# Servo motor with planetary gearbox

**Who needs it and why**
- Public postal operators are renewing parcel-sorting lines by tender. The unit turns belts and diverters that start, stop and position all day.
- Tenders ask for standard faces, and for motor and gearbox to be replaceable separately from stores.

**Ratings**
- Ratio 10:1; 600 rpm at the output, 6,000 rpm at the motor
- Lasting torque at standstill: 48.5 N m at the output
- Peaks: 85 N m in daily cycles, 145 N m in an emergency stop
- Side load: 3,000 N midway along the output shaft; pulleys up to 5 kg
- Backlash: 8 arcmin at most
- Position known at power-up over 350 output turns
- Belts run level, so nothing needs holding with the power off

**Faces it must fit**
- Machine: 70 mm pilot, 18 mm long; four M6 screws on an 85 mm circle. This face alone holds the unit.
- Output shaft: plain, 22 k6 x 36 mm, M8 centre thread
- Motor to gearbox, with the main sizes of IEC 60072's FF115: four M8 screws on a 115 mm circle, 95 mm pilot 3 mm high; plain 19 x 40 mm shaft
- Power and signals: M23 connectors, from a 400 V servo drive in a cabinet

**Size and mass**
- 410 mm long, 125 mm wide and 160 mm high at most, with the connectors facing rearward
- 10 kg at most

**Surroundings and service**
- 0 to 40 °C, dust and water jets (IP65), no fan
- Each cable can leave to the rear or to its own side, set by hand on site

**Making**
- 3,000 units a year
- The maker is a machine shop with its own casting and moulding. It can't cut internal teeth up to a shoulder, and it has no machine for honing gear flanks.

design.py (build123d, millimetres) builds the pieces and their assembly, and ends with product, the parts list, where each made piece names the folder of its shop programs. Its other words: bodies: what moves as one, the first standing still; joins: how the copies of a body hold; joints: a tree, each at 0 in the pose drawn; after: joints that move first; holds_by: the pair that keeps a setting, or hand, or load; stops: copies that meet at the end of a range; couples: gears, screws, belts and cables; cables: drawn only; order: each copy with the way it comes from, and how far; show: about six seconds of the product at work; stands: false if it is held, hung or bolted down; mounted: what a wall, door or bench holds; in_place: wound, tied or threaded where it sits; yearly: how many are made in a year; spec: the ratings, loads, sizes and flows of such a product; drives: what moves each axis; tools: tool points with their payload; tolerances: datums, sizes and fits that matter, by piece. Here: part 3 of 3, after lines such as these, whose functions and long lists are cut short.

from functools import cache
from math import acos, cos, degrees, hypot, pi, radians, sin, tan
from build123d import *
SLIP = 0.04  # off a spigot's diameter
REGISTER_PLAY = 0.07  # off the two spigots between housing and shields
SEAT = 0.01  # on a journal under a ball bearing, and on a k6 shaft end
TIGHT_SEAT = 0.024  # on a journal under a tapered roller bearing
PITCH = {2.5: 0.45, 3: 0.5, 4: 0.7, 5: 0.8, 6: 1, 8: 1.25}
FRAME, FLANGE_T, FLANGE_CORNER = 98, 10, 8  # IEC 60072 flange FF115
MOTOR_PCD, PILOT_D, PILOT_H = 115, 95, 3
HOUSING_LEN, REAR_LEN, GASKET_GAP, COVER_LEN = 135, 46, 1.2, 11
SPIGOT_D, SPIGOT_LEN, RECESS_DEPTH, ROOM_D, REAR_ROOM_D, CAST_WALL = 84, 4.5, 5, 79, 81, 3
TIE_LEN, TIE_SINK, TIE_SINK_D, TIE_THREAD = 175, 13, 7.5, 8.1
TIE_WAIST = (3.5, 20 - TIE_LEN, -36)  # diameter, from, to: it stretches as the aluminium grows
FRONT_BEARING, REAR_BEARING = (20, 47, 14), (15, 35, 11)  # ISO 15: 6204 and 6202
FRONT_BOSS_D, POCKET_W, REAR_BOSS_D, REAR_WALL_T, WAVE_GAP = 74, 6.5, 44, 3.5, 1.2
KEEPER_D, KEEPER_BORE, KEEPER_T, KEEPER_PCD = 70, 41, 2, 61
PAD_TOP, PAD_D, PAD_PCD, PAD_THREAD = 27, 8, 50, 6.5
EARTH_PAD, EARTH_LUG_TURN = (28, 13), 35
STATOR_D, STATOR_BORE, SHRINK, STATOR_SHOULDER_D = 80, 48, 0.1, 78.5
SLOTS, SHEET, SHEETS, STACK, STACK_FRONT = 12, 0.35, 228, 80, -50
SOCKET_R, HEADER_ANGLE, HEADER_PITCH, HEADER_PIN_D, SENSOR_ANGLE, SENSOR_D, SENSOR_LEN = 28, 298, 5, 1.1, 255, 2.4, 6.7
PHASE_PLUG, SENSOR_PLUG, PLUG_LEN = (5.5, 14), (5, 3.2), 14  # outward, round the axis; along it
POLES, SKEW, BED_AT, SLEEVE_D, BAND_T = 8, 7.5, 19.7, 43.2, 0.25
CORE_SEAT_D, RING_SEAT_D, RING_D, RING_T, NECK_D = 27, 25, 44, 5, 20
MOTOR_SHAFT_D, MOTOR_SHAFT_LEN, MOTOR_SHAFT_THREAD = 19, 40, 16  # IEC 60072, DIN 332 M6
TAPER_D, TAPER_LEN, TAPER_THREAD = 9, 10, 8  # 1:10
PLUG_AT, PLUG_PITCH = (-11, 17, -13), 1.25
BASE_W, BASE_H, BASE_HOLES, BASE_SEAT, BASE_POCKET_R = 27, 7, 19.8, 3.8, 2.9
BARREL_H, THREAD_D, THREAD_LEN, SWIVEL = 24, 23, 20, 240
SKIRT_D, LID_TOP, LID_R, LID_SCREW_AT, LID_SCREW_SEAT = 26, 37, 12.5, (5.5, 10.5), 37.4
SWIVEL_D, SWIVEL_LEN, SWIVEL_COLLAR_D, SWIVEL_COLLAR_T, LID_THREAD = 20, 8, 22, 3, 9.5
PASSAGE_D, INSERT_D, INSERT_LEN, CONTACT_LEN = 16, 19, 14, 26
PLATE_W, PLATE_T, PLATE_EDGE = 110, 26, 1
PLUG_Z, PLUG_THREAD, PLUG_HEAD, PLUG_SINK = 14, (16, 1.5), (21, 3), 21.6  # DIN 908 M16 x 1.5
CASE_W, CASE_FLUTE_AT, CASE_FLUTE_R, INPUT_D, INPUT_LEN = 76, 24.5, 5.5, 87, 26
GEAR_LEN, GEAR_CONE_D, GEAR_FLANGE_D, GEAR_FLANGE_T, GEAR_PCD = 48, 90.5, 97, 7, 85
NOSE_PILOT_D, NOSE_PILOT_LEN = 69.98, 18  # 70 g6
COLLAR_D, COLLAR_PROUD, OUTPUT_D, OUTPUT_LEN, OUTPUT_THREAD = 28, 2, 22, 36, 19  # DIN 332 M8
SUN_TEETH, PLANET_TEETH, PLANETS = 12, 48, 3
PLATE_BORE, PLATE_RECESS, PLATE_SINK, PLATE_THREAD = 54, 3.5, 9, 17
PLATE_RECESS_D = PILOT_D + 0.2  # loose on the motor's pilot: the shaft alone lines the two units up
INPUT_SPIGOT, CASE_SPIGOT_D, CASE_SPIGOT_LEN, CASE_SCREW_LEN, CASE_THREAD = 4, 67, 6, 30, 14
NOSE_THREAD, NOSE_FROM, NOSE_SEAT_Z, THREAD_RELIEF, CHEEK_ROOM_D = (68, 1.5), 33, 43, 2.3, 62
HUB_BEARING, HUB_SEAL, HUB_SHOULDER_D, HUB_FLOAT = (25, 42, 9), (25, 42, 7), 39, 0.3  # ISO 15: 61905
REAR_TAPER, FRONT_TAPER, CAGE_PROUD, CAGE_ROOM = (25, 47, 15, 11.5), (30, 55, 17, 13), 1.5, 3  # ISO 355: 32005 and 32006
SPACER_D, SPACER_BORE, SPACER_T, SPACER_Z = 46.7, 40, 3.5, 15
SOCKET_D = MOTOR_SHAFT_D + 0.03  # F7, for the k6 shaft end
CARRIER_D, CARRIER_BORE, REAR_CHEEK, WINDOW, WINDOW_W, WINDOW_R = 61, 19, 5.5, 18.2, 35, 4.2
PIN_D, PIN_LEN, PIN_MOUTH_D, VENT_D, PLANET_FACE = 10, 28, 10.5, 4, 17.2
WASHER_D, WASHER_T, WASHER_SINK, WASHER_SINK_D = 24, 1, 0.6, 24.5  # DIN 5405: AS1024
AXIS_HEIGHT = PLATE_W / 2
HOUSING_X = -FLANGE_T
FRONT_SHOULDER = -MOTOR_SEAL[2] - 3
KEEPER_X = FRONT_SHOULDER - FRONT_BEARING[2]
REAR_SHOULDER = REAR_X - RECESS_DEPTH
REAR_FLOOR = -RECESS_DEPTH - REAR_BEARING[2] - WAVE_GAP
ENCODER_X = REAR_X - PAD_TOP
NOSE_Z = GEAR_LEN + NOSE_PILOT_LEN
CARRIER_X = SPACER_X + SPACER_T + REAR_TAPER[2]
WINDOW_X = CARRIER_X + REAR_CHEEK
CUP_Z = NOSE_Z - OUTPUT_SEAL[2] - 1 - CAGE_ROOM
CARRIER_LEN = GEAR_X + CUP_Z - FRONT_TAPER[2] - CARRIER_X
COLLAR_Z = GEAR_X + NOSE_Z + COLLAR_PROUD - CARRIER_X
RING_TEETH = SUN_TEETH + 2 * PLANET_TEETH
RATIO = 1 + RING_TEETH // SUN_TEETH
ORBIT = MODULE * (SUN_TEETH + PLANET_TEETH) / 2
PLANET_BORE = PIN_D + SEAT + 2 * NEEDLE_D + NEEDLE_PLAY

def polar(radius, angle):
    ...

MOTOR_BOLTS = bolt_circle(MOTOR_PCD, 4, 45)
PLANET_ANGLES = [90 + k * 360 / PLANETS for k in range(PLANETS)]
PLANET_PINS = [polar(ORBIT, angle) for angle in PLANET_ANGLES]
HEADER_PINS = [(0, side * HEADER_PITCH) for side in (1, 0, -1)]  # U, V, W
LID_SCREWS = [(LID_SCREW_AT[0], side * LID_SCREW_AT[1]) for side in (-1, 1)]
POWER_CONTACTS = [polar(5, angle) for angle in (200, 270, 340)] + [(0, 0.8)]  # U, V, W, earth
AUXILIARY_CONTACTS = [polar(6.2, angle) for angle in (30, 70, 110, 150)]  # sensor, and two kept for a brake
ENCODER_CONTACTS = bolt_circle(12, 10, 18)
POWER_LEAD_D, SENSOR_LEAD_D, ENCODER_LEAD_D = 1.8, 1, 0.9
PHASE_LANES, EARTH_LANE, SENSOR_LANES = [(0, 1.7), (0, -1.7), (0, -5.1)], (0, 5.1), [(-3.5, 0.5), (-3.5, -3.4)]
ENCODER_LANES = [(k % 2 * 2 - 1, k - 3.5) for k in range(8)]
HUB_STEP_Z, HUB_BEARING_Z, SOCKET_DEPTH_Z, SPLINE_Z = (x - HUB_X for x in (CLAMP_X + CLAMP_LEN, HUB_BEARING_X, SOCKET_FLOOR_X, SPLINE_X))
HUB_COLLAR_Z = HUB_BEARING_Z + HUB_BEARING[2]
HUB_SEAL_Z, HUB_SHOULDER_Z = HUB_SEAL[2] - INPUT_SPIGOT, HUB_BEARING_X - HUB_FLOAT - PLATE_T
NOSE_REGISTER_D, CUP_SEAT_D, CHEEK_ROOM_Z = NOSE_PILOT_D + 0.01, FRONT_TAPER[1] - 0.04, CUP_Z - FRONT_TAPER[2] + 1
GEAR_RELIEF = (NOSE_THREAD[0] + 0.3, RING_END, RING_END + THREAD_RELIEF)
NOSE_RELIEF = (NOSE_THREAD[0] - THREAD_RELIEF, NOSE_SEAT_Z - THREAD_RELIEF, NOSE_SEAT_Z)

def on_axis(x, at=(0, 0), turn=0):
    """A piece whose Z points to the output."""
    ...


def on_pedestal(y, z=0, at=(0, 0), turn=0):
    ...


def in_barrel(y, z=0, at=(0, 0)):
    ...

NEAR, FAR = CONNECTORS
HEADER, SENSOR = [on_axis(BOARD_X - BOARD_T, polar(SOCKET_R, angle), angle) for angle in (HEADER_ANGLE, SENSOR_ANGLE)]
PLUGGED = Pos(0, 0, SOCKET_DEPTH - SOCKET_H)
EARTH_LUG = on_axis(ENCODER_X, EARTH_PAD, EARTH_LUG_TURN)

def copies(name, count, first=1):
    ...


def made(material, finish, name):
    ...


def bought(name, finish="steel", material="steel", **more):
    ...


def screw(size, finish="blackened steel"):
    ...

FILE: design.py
def fits(face, *seats, position=0.04, lengths=(), more=()):
    """A point on the face that a piece seats on, then (diameter, z, class) of its round fits; the first is the second datum.
    lengths: (diameter, z) on the shoulders that set a bearing's or the encoder's place along the shaft."""
    features = [{"at": [0, d / 2, z], "size": size, "position": position} for d, z, size in seats]
    return {"general": "ISO 2768-mK", "datums": [face, features[0]["at"]], "features": [*features, *[{"at": [0, d / 2, z], "place": 0.05} for d, z in lengths], *more]}


def put(names, way, travel, **more):
    return {"put": [names] if isinstance(names, str) else names, "from": way, "travel": travel, **more}


def one_by_one(names, way, travel):
    return [put(name, way, travel) for name in names]


def pair(name, parts=("outer ring", "inner ring")):
    return [f"{name} {part}-1" for part in parts]


def lead(d, colour, *stations):
    """A wire through (body, place, direction) stations."""
    return {"d": d, "finish": f"{colour} plastic", "through": [[body, tuple(place.position), way] for body, place, way in stations]}


def from_contact(y, body, contact, lane):
    """From the crimp of a contact along the barrel, and down the swivel into the wire way."""
    return [(body, in_barrel(y, -INSERT_LEN / 2 - 3, contact), FRONT), *[("frame", on_pedestal(y, z, lane), DOWN) for z in (2, -5)]]


def round_encoder(lane, height, behind, radius, angles, plug):
    """Out of the far wire way, in a loose bow round the encoder, and forward into a plug of the stator."""
    return [
        ("frame", on_axis(ENCODER_X - 1.5 + lane[0], (FAR + lane[1], height)), REAR),
        *[("frame", on_axis(ENCODER_X - behind, polar(radius, angle)), [0, *polar(1, angle - 90)]) for angle in angles],
        ("frame", plug * Pos(0, 0, -PLUG_LEN), FRONT)]


FRONT, REAR, UP, DOWN, NEAR_SIDE = [1, 0, 0], [-1, 0, 0], [0, 0, 1], [0, 0, -1], [0, -1, 0]
BLACK = "#242424 paint"
POWER_UNIT = "angled swivelling power receptacle M23, kit of base, head and screwed lid, 8 contacts, 630 V 30 A, IP67, friction swivel"
ENCODER_UNIT = "angled swivelling signal receptacle M23, kit of base, head and screwed lid, 10 contacts, 125 V 7 A, IP67, friction swivel"
LID_THREADS = [{"male": False, "d": 2.5, "pitch": PITCH[2.5], "from": [x, y, LID_TOP - 1.5], "to": [x, y, LID_SCREW_SEAT - LID_THREAD]} for x, y in LID_SCREWS]
ENCODER = "optical multiturn absolute encoder 36 mm, 128 sine periods, 4096 turns, 7 to 12 V 0.7 W, up to 115 C, with torque spring"
MADE = {
    "Gear housing": ("alloy steel 42CrMo4", "blackened steel"),
    "Output nose": ("alloy steel 42CrMo4", "blackened steel"),
    "Input housing": ("aluminium 6061-T6", "aluminium"),
    "Adapter plate": ("aluminium 6061-T6", "aluminium"),
    "Front shield": ("aluminium A356", BLACK),
    "Motor housing": ("aluminium 6063-T6", BLACK),
    "Rear shield": ("aluminium A356", BLACK),
    "Encoder cover": ("aluminium A380", BLACK),
    "Cover gasket": ("rubber FKM", "black rubber"),
    "Stator lamination": ("electrical steel M270-35A", "steel"),
    "End insulator": ("PBT-GF30 V0", "#e6dfc8 plastic"),
    "Connection board": ("FR4", "green plastic"),
    "Motor shaft": ("steel C45", "steel"),
    "Rotor sleeve": ("sintered steel", "steel"),
    "Balancing ring": ("brass C360", "brass"),
    "Bearing keeper": ("steel DC01", "zinc steel"),
    "Protective cap": ("LDPE", "#2a2a2c plastic"),
    "Input hub": ("alloy steel 42CrMo4", "steel"),
    "Clamp ring": ("alloy steel 42CrMo4", "blackened steel"),
    "Sun gear": ("case-hardening steel 16MnCr5", "steel"),
    "Planet gear": ("case-hardening steel 16MnCr5", "steel"),
    "Carrier": ("alloy steel 42CrMo4", "steel"),
    "Preload spacer": ("steel C45", "steel"),
}
LAMINATIONS, COILS, LINERS, MAGNETS = copies("Stator lamination", SHEETS), copies("Coil", SLOTS), copies("Slot liner", SLOTS), copies("Rotor magnet", 2 * POLES)
WEDGES, LID_SCREW_COPIES = copies("Slot wedge", SLOTS), copies("Lid screw, thread lock", 4)
ENCODER_HEAD = ["Encoder connector head-1", "Encoder connector barrel-1", "Encoder connector insert-1", *copies("Encoder contact", len(ENCODER_CONTACTS))]
POWER_HEAD = ["Power connector head-1", "Power connector barrel-1", "Power connector insert-1", *copies("Power contact", 4), *copies("Auxiliary contact", 4)]
OUTWARD = [[0, *polar(1, angle)] for angle in PLANET_ANGLES]
MAGNET_WAYS = [[0, *polar(1, side * (SKEW / 2 + k * 360 / POLES))] for side in (1, -1) for k in range(POLES)]

product = {
    "name": "Servo motor with planetary gearbox",
    "yearly": 3000,
    "pieces": {
        **{name: made(*MADE[name], name) for name in MADE},
        **{name: {**made(*MADE[name], name), "threads": [{"male": male, "d": NOSE_THREAD[0], "pitch": NOSE_THREAD[1], "from": [0, 0, start], "to": [0, 0, end]}]}
           for name, male, start, end in (("Gear housing", False, NOSE_SEAT_Z, GEAR_RELIEF[2]), ("Output nose", True, NOSE_FROM, NOSE_RELIEF[1]))},
        **{f"{name} O-ring": {"bought": f"ORING {bore}x1.5", "material": "rubber FKM"} for name, bore in (("Front", 74), ("Rear", 84), ("Case", 64), ("Connector", 18))},
        # Screws named "thread lock" come with a patch of locking compound on the thread.
        "Tie screw, thread lock": bought("through bolt M4 x 175, socket head, waisted, 10.9, preload 2 kN", "zinc steel", threads=[{"male": True, "d": 4, "pitch": PITCH[4], "from": [0, 0, TIE_WAIST[1]], "to": [0, 0, -TIE_LEN]}]),
        "Cover screw, thread lock": screw("M4x12"),
        "Keeper screw, thread lock": screw("M4x12"),
        "Earth clamp screw": screw("M5x12", BLACK),
        "Bonding screw": screw("M5x8", BLACK),
        "Encoder centre screw, thread lock": screw("M3x16"),
        "Encoder screw, thread lock": screw("M3x6"),
        "Earth lug screw, thread lock": screw("M3x6", "zinc steel"),
        "Connector screw, thread lock": screw("M3x10", BLACK),
        "Lid screw, thread lock": screw("M2.5x8", BLACK),
        "Flange screw, thread lock": screw("M8x25", "zinc steel"),
        "Plate screw, thread lock": screw("M5x30"),
        "Case screw, thread lock": screw("M5x30"),
        "Clamp screw, thread lock": screw("M6x20"),
        "Bonding washer": bought("conical contact washer M5, 5.3 x 9 x 1", BLACK),
        "Earth clamp": bought("earth terminal saddle M5 for 4 mm2", BLACK, "brass"),
        "Earth lug": bought("ring terminal M3 for 1 mm2, DIN 46234", "tin", "copper"),
        "Warning label": bought("self-adhesive polyester label 74 x 30", "white plastic", "PET", flexible=True),
        "Rating label": bought("self-adhesive polyester label 84 x 40", "white plastic", "PET", flexible=True),
        "Access plug": bought("screw plug DIN 908 M16x1.5", "zinc steel", threads=[{"male": True, "d": PLUG_THREAD[0], "pitch": PLUG_THREAD[1], "from": [0, 0, 0], "to": [0, 0, -12]}]),
        "Slot liner": bought("creased slot liner, aramid paper 0.2, class H", "#e8dcb0 plastic", "aramid paper", grams=0.5, flexible=True),
        "Slot wedge": bought("folded slot wedge with phase separator, aramid paper 0.25, class H", "#e8dcb0 plastic", "aramid paper", grams=0.7, flexible=True),
        "Stator pin": {"bought": "ISO2338 4x10", "finish": "zinc steel"},
        "Phase header": bought("keyed board header, 3 ways, 5 pitch, 630 V 25 A, up to 180 C", "#e6dfc8 plastic", "PPS-GF40", grams=4),
        "Phase plug": bought("keyed crimp plug, 3 ways, 5 pitch, 630 V 25 A, up to 180 C", "#e6dfc8 plastic", "PPS-GF40", grams=2.5),
        "Sensor plug": bought("keyed crimp plug, 2 ways, 2.5 pitch, 1 A, up to 180 C", "black plastic", "PPS-GF40", grams=0.4),
        "Coil": bought("enamelled copper winding wire 0.425, class H, 142 turns, 3.4 ohm", "copper", "copper", grams=35),
        "Temperature sensor": bought("silicon temperature sensor KTY84-130 with reinforced insulation for 600 V, in a holder with a 2-way socket", "black plastic", "PPS-GF40"),
        "Rotor key": bought("parallel key DIN 6885 A 6x6x70"),
        "Rotor magnet": bought("NdFeB loaf magnet N38UH 14 x 3.5 x 40", "nickel", "NdFeB", grams=11.7),
        "Rotor band": bought("aramid roving in epoxy, wound band", "#c9a227 plastic", "aramid", grams=4, flexible=True),  # limp while it is wound, stiff once cured
        **{f"{name} {ring} ring": {"bought": f"BEARING {size}"} for name, size in (("Front bearing", 6204), ("Rear bearing", 6202)) for ring in ("outer", "inner")},
        **{f"Hub bearing {ring} ring": bought("deep-groove ball bearing 61905, 25 x 42 x 9", grams=grams) for ring, grams in (("outer", 26), ("inner", 17))},
        "Rear carrier bearing cone": bought("tapered roller bearing 32005 X, 25 x 47 x 15", grams=75),
        "Rear carrier bearing cup": bought("tapered roller bearing 32005 X, 25 x 47 x 15", grams=40),
        "Output bearing cone": bought("tapered roller bearing 32006 X, 30 x 55 x 17", grams=115),
        "Output bearing cup": bought("tapered roller bearing 32006 X, 30 x 55 x 17", grams=55),
        "Shaft circlip": bought("circlip DIN 471 20x1.2", "blackened steel", "spring steel", flexible=True),
        "Hub circlip": bought("circlip DIN 471 25x1.2", "blackened steel", "spring steel", flexible=True),
        "Clamp circlip": bought("circlip DIN 471 22x1.2", "blackened steel", "spring steel", flexible=True),
        "Wave washer": bought("wave spring washer 29 x 34.4 x 0.4, free height 2.5, 120 N", "blackened steel", "spring steel", flexible=True),
        "Motor shaft seal": bought("radial shaft seal DIN 3760 20x35x7 FKM, with a grease filling", "#4a3426 rubber", "rubber FKM"),
        "Hub seal": bought("radial shaft seal DIN 3760 25x42x7 FKM", "#4a3426 rubber", "rubber FKM"),
        "Output seal": bought("radial shaft seal DIN 3760 28x38x7 FKM", "#38332f rubber", "rubber FKM"),
        "Sealing disc": bought("sealing disc DIN 470 14"),
        "Planet pin": bought("hardened ground dowel pin ISO 8734 10 m6 x 28, 60 HRC"),
        "Needle cage": bought("needle roller and cage assembly K10x13x16, hardened", grams=3),
        "Thrust washer": bought("hardened thrust washer AS1024, 10 x 24 x 1"),
        "Encoder body": bought(ENCODER, "aluminium", "aluminium", grams=58),
        "Encoder shaft": bought(ENCODER, grams=12),

        "Encoder plug": bought("keyed crimp plug, 8 ways, 1.25 pitch, 1 A", "white plastic", "PA6", grams=0.5),
        **{f"{name} connector {part}": bought(unit, finish, material, grams=grams) for name, unit in (("Encoder", ENCODER_UNIT), ("Power", POWER_UNIT)) for part, finish, material, grams in (
            ("base", BLACK, "zinc", 26), ("head", "#28282b paint", "zinc", 51), ("barrel", "nickel", "brass", 20), ("insert", "white plastic", "PA6", 4))},
        **{f"{name} connector lid": bought(unit, "#28282b paint", "zinc", grams=24, threads=LID_THREADS) for name, unit in (("Encoder", ENCODER_UNIT), ("Power", POWER_UNIT))},
        "Encoder contact": bought(ENCODER_UNIT, "gold", "brass", grams=0.5),
        "Power contact": bought(POWER_UNIT, "gold", "brass", grams=1.3),
        "Auxiliary contact": bought(POWER_UNIT, "gold", "brass", grams=0.5),
    },
    "bodies": {
        "frame": ["Gear housing-1"],
        "carrier": ["Carrier-1", "Rear carrier bearing cone-1", "Output bearing cone-1", *copies("Planet pin", PLANETS), *copies("Thrust washer", 2 * PLANETS), *copies("Needle cage", PLANETS)],
        "rotor": [
            "Motor shaft-1", "Rotor key-1", *copies("Rotor sleeve", 2), *MAGNETS, "Rotor band-1", *copies("Balancing ring", 2), "Front bearing inner ring-1", "Rear bearing inner ring-1", "Shaft circlip-1",
            "Encoder shaft-1", "Encoder centre screw, thread lock-1", "Input hub-1", "Clamp ring-1", "Clamp circlip-1", "Clamp screw, thread lock-1",
            "Sun gear-1", "Sealing disc-1", "Hub bearing inner ring-1", "Hub circlip-1"],
        **{f"planet {k}": [f"Planet gear-{k}"] for k in range(1, PLANETS + 1)},
        "encoder connector": [*ENCODER_HEAD, "Encoder connector lid-1", *LID_SCREW_COPIES[:2], "Protective cap-1"],
        "power connector": [*POWER_HEAD, "Power connector lid-1", *LID_SCREW_COPIES[2:], "Protective cap-2"],
    },
    "joins": [
        *[[a, b, "glue"] for a, b in zip(LAMINATIONS, LAMINATIONS[1:])],  # bonding varnish
        *[[sheet, "Motor housing-1", "press"] for sheet in LAMINATIONS],  # shrunk into the warm housing
        ["Stator pin-1", "Motor housing-1", "press"],  # it takes the torque and keeps the stack in place however hot the housing gets
        # The stator's glue is the resin that it is dipped in once the board is on; the resin isn't drawn
        ["End insulator-1", LAMINATIONS[0], "glue"], ["End insulator-2", LAMINATIONS[-1], "glue"],
        *[[liner, coil, "glue"] for liner, coil in zip(LINERS, COILS)],
        *[[wedge, liner, "glue"] for wedge, liner in zip(WEDGES, LINERS)],
        *[[coil, "End insulator-2", "glue"] for coil in COILS],
        *[[coil, "Connection board-1", "solder"] for coil in COILS],
        ["Connection board-1", "End insulator-2", "glue"], ["Temperature sensor-1", "Connection board-1", "glue"], ["Phase header-1", "Connection board-1", "solder"],
        ["Warning label-1", "Motor housing-1", "glue"], ["Rating label-1", "Motor housing-1", "glue"],
        *[[sleeve, "Motor shaft-1", "glue"] for sleeve in copies("Rotor sleeve", 2)],
        *[[magnet, f"Rotor sleeve-{k // POLES + 1}", "glue"] for k, magnet in enumerate(MAGNETS)],
        *[["Rotor band-1", magnet, "glue"] for magnet in MAGNETS],  # wound wet, then cured
        *[[part, "Motor shaft-1", "press"] for part in ("Balancing ring-1", "Balancing ring-2", "Front bearing inner ring-1", "Rear bearing inner ring-1")],
        ["Motor shaft seal-1", "Front shield-1", "press"], ["Hub seal-1", "Input housing-1", "press"], ["Output seal-1", "Output nose-1", "press"],
        # The plugs' contacts grip, and a small latch locks each
        ["Encoder plug-1", "Encoder body-1", "press"], ["Phase plug-1", "Phase header-1", "press"], ["Sensor plug-1", "Temperature sensor-1", "press"],
        ["Protective cap-1", "Encoder connector barrel-1", "press"], ["Protective cap-2", "Power connector barrel-1", "press"],
        ["Clamp ring-1", "Input hub-1", "clamp"], ["Input hub-1", "Motor shaft-1", "clamp"],
        ["Sealing disc-1", "Input hub-1", "press"], ["Hub bearing inner ring-1", "Input hub-1", "press"],
        ["Rear carrier bearing cone-1", "Carrier-1", "press"], ["Output bearing cone-1", "Carrier-1", "press"], ["Output bearing cup-1", "Output nose-1", "press"],
        *[[pin, "Carrier-1", "press"] for pin in copies("Planet pin", PLANETS)],
    ],
    "joints": [
        {"name": "output", "type": "hinge", "on": "frame", "moves": "carrier", "at": [CARRIER_X + CARRIER_LEN, 0, AXIS_HEIGHT], "axis": FRONT},
        {"name": "rotor", "type": "hinge", "on": "frame", "moves": "rotor", "at": [KEEPER_X, 0, AXIS_HEIGHT], "axis": FRONT},
        *[{"name": f"planet {k}", "type": "hinge", "on": "carrier", "moves": f"planet {k}", "at": tuple(on_axis(WINDOW_X + WINDOW / 2, at).position), "axis": FRONT} for k, at in enumerate(PLANET_PINS, 1)],
        {"name": "encoder swivel", "type": "hinge", "on": "frame", "moves": "encoder connector", "at": tuple(on_pedestal(NEAR, BASE_H).position), "axis": UP,
         "range": [90 - SWIVEL / 2, 90 + SWIVEL / 2], "after": {"power swivel": -90}, "holds_by": ["Encoder connector base-1", "Encoder connector head-1"]},
        {"name": "power swivel", "type": "hinge", "on": "frame", "moves": "power connector", "at": tuple(on_pedestal(FAR, BASE_H).position), "axis": UP,
         "range": [-90 - SWIVEL / 2, -90 + SWIVEL / 2], "after": {"encoder swivel": 90}, "holds_by": ["Power connector base-1", "Power connector head-1"]},
    ],
    "stops": [
        {"joint": f"{name.lower()} swivel", "at": middle + side * SWIVEL / 2, "between": [f"{name} connector head-1", f"{name} connector base-1"]}
        for name, middle in (("Encoder", 90), ("Power", -90)) for side in (-1, 1)],
    "couples": [
        *[{"follows": f"planet {k}", "drive": "output", "ratio": -RING_TEETH / PLANET_TEETH, "between": [f"Planet gear-{k}", "Gear housing-1"]} for k in range(1, PLANETS + 1)],
        {"follows": "rotor", "drive": "output", "ratio": RATIO, "between": ["Sun gear-1", "Planet gear-1"]},
    ],
    # The motor gives 5 N m lasting at standstill and 15 N m peak, and runs up to 6000 rpm, through 10:1 at 97%.
    # As in any uncooled servo motor, the lasting torque falls with speed: to about 38 N m at 300 rpm of the output, and 21 N m at 600.
    # The drive holds it there by its heat model and the winding's sensor, which keeps the rear shield under the encoder's 115 C.
    # The peak is the motor's: the gearing bears it in an emergency stop, and in daily use the drive limits the output to 95 N m.
    "drives": [{"joint": "output", "by": [LAMINATIONS[SHEETS // 2], "Rotor band-1"], "rated": 48.5, "peak": 145, "speed": 3600, "brake": False}],
    "tools": [{"on": "Carrier-1", "at": [CARRIER_X + COLLAR_Z + OUTPUT_LEN / 2, 0, AXIS_HEIGHT], "payload_kg": 5}],
    # Supply, from the drive in the cabinet, which also holds the stop circuit (safe torque off):
    #   phases U, V, W: 400 to 480 V, 6.2 A lasting and 24.8 A peak; 2 mm power contacts, 1 mm2 leads, phase plug and header, connection board, twelve coils in star
    #   earth: power contact, 1 mm2 lead, ring lug on the rear shield; a second terminal outside on the housing
    #   winding sensor: 2 mA from the drive; two auxiliary contacts, two leads and the sensor's plug
    #   encoder: 7 to 12 V, 60 mA from the drive; supply, sine, cosine and data pairs on eight wires to the encoder's plug
    # Each connector's leads come as a harness, crimped into its insert and its plugs; the crimps are left out
    "cables": [
        *[lead(POWER_LEAD_D, colour, *from_contact(FAR, "power connector", contact, lane), *round_encoder(lane, 28, behind, SOCKET_R, (20, -20), HEADER * PLUGGED * Pos(pin)))
          for colour, contact, lane, behind, pin in zip(("brown", "black", "grey"), POWER_CONTACTS, PHASE_LANES, (9, 11.5, 14), HEADER_PINS)],
        lead(POWER_LEAD_D, "green yellow", *from_contact(FAR, "power connector", POWER_CONTACTS[3], EARTH_LANE), ("frame", EARTH_LUG * Pos(0, 9.5, -1.7), [0, *polar(1, EARTH_LUG_TURN - 90)])),
        *[lead(SENSOR_LEAD_D, colour, *from_contact(FAR, "power connector", contact, lane), *round_encoder(lane, 31.5, 17, SOCKET_R + out, (15, -25, -65), SENSOR * PLUGGED * Pos(out, 0)))
          for colour, contact, lane, out in zip(("red", "white"), AUXILIARY_CONTACTS[2:0:-1], SENSOR_LANES, (1.25, -1.25))],
        *[lead(ENCODER_LEAD_D, colour, *from_contact(NEAR, "encoder connector", contact, lane), ("frame", on_pedestal(NEAR, -13, (-10, lane[1] + 0.5)), REAR),
               ("frame", on_axis(ENCODER_X) * Pos(PLUG_AT) * Pos(lane[1] * PLUG_PITCH, 5.5, 0), DOWN))
          for colour, contact, lane in zip(("red", "blue", "white", "brown", "pink", "black", "grey", "violet"), ENCODER_CONTACTS, ENCODER_LANES)],
    ],
    "order": [
        {"group": "board", "steps": [{"put": ["Connection board-1"]}, put("Phase header-1", REAR, 10)]},
        {"group": "stator", "steps": [
            {"put": LAMINATIONS[:1]}, *one_by_one(LAMINATIONS[1:], REAR, 5), put(LINERS, REAR, STACK + 10),
            put("End insulator-1", FRONT, 10), put("End insulator-2", REAR, 10), {"put": COILS, "in_place": "wound"},
            put(WEDGES, REAR, STACK + 20), put("@board", REAR, 10), put("Temperature sensor-1", REAR, 12)]},
        {"group": "housed stator", "steps": [
            {"put": ["Motor housing-1"]}, put("@stator", REAR, HOUSING_LEN + 10), put("Stator pin-1", DOWN, 15), put("Rear O-ring-1", REAR, 10)]},
        {"group": "rotor", "steps": [
            {"put": ["Motor shaft-1"]}, put("Balancing ring-1", FRONT, 100), put("Rotor key-1", [0, 1, 0], 10), put("Rotor sleeve-2", REAR, 150), put("Rotor sleeve-1", REAR, 110),
            put("Balancing ring-2", REAR, 70), *[put(magnet, way, 10) for magnet, way in zip(MAGNETS, MAGNET_WAYS)], {"put": ["Rotor band-1"], "in_place": "wound"},
            put(pair("Rear bearing"), REAR, 40)]},
        {"group": "rear end", "steps": [{"put": ["Rear shield-1"]}, put("Wave washer-1", FRONT, 25)]},
        *[{"group": f"planet set {k + 1}", "steps": [
            {"put": [f"Thrust washer-{2 * k + 1}"]}, put(f"Planet gear-{k + 1}", FRONT, 5), put(f"Needle cage-{k + 1}", FRONT, 20), put(f"Thrust washer-{2 * k + 2}", FRONT, 5)]} for k in range(PLANETS)],
        {"group": "carrier", "steps": [
            {"put": ["Carrier-1"]}, *[put(f"@planet set {k}", way, 35) for k, way in enumerate(OUTWARD, 1)], put(copies("Planet pin", PLANETS), REAR, 50),
            put(pair("Rear carrier bearing", ("cone", "cup")), REAR, 20), put(pair("Output bearing", ("cone", "cup")), FRONT, 70)]},
        {"group": "hub", "steps": [{"put": ["Input hub-1"]}, put("Sealing disc-1", REAR, 42), put(pair("Hub bearing"), REAR, 40), put("Hub circlip-1", REAR, 30)]},
        # The spacer is ground for its own gearbox, once the depth from the joint face to the loaded rear cup has been measured
        {"group": "input", "steps": [
            {"put": ["Input housing-1"]}, put("@hub", FRONT, 58), put("Hub seal-1", REAR, 28), put("Preload spacer-1", FRONT, 20), put("Case O-ring-1", FRONT, 10)]},
        # The nose is screwed home with locking compound, by a collet on its pilot
        # The gearbox takes its grease for life before the input housing closes it; the grease isn't drawn
        {"group": "gearbox", "steps": [
            {"put": ["Gear housing-1"]}, put("Output nose-1", FRONT, 20), put("@carrier", REAR, 110), put("Sun gear-1", REAR, 45), put("@input", REAR, 45),
            put(copies("Case screw, thread lock", 4), REAR, 35), put("Output seal-1", FRONT, 50), put("Clamp ring-1", REAR, 20), put("Clamp circlip-1", REAR, 5),
            put("Adapter plate-1", REAR, 30), put(copies("Plate screw, thread lock", 4), REAR, 42)]},
        {"put": ["Front shield-1"]}, put("Front O-ring-1", REAR, 20), put(pair("Front bearing"), REAR, 25), put("Bearing keeper-1", REAR, 10), put(copies("Keeper screw, thread lock", 4), REAR, 20),
        put("@rotor", REAR, 75), put("Shaft circlip-1", FRONT, 55), put("Motor shaft seal-1", FRONT, 50),
        put("@housed stator", REAR, 185), put("@rear end", REAR, 45), put(copies("Tie screw, thread lock", 4), REAR, TIE_LEN + 15),
        put(["Encoder body-1", "Encoder shaft-1"], REAR, 25), put("Encoder centre screw, thread lock-1", REAR, 25), put(copies("Encoder screw, thread lock", 3), REAR, 35),
        put(copies("Connector O-ring", 2), UP, 10), put(["Encoder connector base-1", "Power connector base-1"], UP, 10), put(copies("Connector screw, thread lock", 8), UP, 25),
        # The plugs of each harness drop through the open base; then head and lid close round its neck
        put(ENCODER_HEAD, REAR, 32), put(POWER_HEAD, REAR, 32), put(["Encoder connector lid-1", "Power connector lid-1"], FRONT, 20), put(LID_SCREW_COPIES, UP, 12),
        put("Earth lug-1", REAR, 25), put("Earth lug screw, thread lock-1", REAR, 30), put(["Phase plug-1", "Sensor plug-1"], REAR, 45),
        {"put": ["Encoder plug-1"], "path": [[0, 0, 7], [-20, 0, 0]]},
        put("Cover gasket-1", REAR, 10), put("Encoder cover-1", REAR, 10), put(copies("Cover screw, thread lock", 4), REAR, 25),
        put("Warning label-1", UP, 5), put("Rating label-1", [0, 1, 0], 5), put(["Earth clamp-1", "Bonding washer-1"], UP, 10), put(["Earth clamp screw-1", "Bonding screw-1"], UP, 20),
        # With the unit upright, the clamp is tightened before the flange screws, so that the shaft lines motor and gearbox up
        put("@gearbox", FRONT, 45), put("Clamp screw, thread lock-1", NEAR_SIDE, 75),
        *[{"put": [name], "path": [[-27, 0, 0], [0, y / 2, z / 2]]} for name, (y, z) in zip(copies("Flange screw, thread lock", 4), MOTOR_BOLTS)],
        put("Access plug-1", NEAR_SIDE, 20), put(copies("Protective cap", 2), REAR, 25),
    ],
    "show": [
        {"move": {"encoder swivel": 90, "power swivel": -90}, "seconds": 1}, {"move": {"encoder swivel": 0, "power swivel": 0}, "seconds": 1},
        {"move": {"output": 360}, "seconds": 2.5}, {"move": {"output": 180}, "seconds": 1}, {"move": {"output": 270}, "seconds": 0.5},
    ],
    "tolerances": {
        "Front shield": fits(
            [0, 46, HOUSING_X], (FRONT_BOSS_D - REGISTER_PLAY, HOUSING_X - 6, "js7"), (FRONT_BEARING[1], KEEPER_X + 7, "H6"), (PILOT_D, 1, [-0.009, 0.013]),  # j6
            lengths=[(KEEPER_BORE + 3, FRONT_SHOULDER), (FRONT_BEARING[1] + 4, KEEPER_X)]),
        "Rear shield": fits([0, 46, 0], (SPIGOT_D, 1 - RECESS_DEPTH, "H7"), (REAR_BEARING[1], REAR_FLOOR + 6, "H7"), lengths=[(REAR_BEARING[1] - 3, REAR_FLOOR), (PAD_PCD + 6, -PAD_TOP)]),
        "Motor housing": fits(
            [0, -46, 0], (STATOR_D, -HOUSING_LEN / 2, [-0.03, 0]), (FRONT_BOSS_D, -6, "H7"), (SPIGOT_D - REGISTER_PLAY, -HOUSING_LEN - 2, "js7"),
            lengths=[(FRAME - 6, -HOUSING_LEN), (STATOR_D - 0.7, STACK_FRONT - HOUSING_X)]),
        "Motor shaft": fits(
            [0, 11, KEEPER_X], (FRONT_BEARING[0] + SEAT, KEEPER_X + 7, "js5"), (REAR_BEARING[0] + SEAT, REAR_SHOULDER - 6, "js5"), (MOTOR_SHAFT_D + SEAT, MOTOR_SHAFT_LEN / 2, "js5"),
            position=0.02, lengths=[(NECK_D - 2.5, REAR_SHOULDER), (TAPER_D + 2.5, REAR_SHOULDER - REAR_BEARING[2] - 1)]),
        "Balancing ring": fits([0, 17, 0], (RING_SEAT_D, RING_T / 2, "JS7")),
        "Adapter plate": fits([0, 51, 0], (PLATE_RECESS_D, 2, "H7"), (PLATE_BORE, PLATE_T - 2, "H7")),
        "Input housing": fits(
            [0, 36, INPUT_LEN], (CASE_SPIGOT_D + SEAT, INPUT_LEN + 0.8, "js6"), (REAR_TAPER[1], INPUT_LEN, "H6"), (HUB_BEARING[1], SPACER_Z - 5, "H6"), position=0.025,
            lengths=[(SPACER_D - 2, SPACER_Z), (HUB_SHOULDER_D + 1.5, HUB_SHOULDER_Z)], more=[{"at": [0, (PLATE_BORE - SLIP) / 2, -2], "size": "js7", "position": 0.04}]),
        "Gear housing": fits([0, 36, 0], (CASE_SPIGOT_D, 4, "H6"), (NOSE_REGISTER_D, GEAR_LEN - 2, "JS5"), position=0.01, lengths=[(NOSE_THREAD[0] + 1, NOSE_SEAT_Z)]),
        "Output nose": fits(
            [0, NOSE_THREAD[0] / 2, NOSE_SEAT_Z], (NOSE_PILOT_D, GEAR_LEN - 2, "js5"), (CUP_SEAT_D, CUP_Z - 6, "JS6"), (NOSE_PILOT_D, NOSE_Z - 8, "js6"),
            position=0.01, lengths=[(FRONT_TAPER[1] - 3, CUP_Z)]),
        "Carrier": fits(
            [0, -ORBIT, 0], (REAR_TAPER[0] + TIGHT_SEAT, -7, "js5"), (FRONT_TAPER[0] + TIGHT_SEAT, CARRIER_LEN + 8, "js5"), (OUTPUT_D + SEAT, COLLAR_Z + OUTPUT_LEN / 2, "js5"),
            position=0.01, lengths=[(CARRIER_D - 8, CARRIER_LEN), (CARRIER_D - 8, REAR_CHEEK), (CARRIER_D - 8, REAR_CHEEK + WINDOW)],
            more=[{"at": [x, y, REAR_CHEEK / 2], "size": "JS6", "position": 0.02} for x, y in PLANET_PINS]),
        "Input hub": fits([0, 13.5, HUB_COLLAR_Z], (HUB_BEARING[0] + SEAT, HUB_COLLAR_Z - 4, "js5"), (SOCKET_D, HUB_BEARING_Z, "JS7"), position=0.01),
        "Planet gear": fits([0, WASHER_D / 2 - 2, WASHER_SINK], (PLANET_BORE, PLANET_FACE / 2, "JS5"), position=0.01, lengths=[(WASHER_D - 4, PLANET_FACE - WASHER_SINK)]),
    },
    "stands": False,
    "mounted": ["Gear housing-1"],
    "spec": {"grams": 8870, "ip": 65, "volts": 400, "rpm": 6000, "ambient": 40, "celsius": [0, 40], "mates": [["Gear housing-1", "PCD 85"]],
             "loads": [{"on": "Carrier-1", "newtons": 3000, "way": DOWN, "at": [CARRIER_X + COLLAR_Z + OUTPUT_LEN / 2, 0, AXIS_HEIGHT]}, {"joint": "output", "newton_metres": 48.5}]},
}
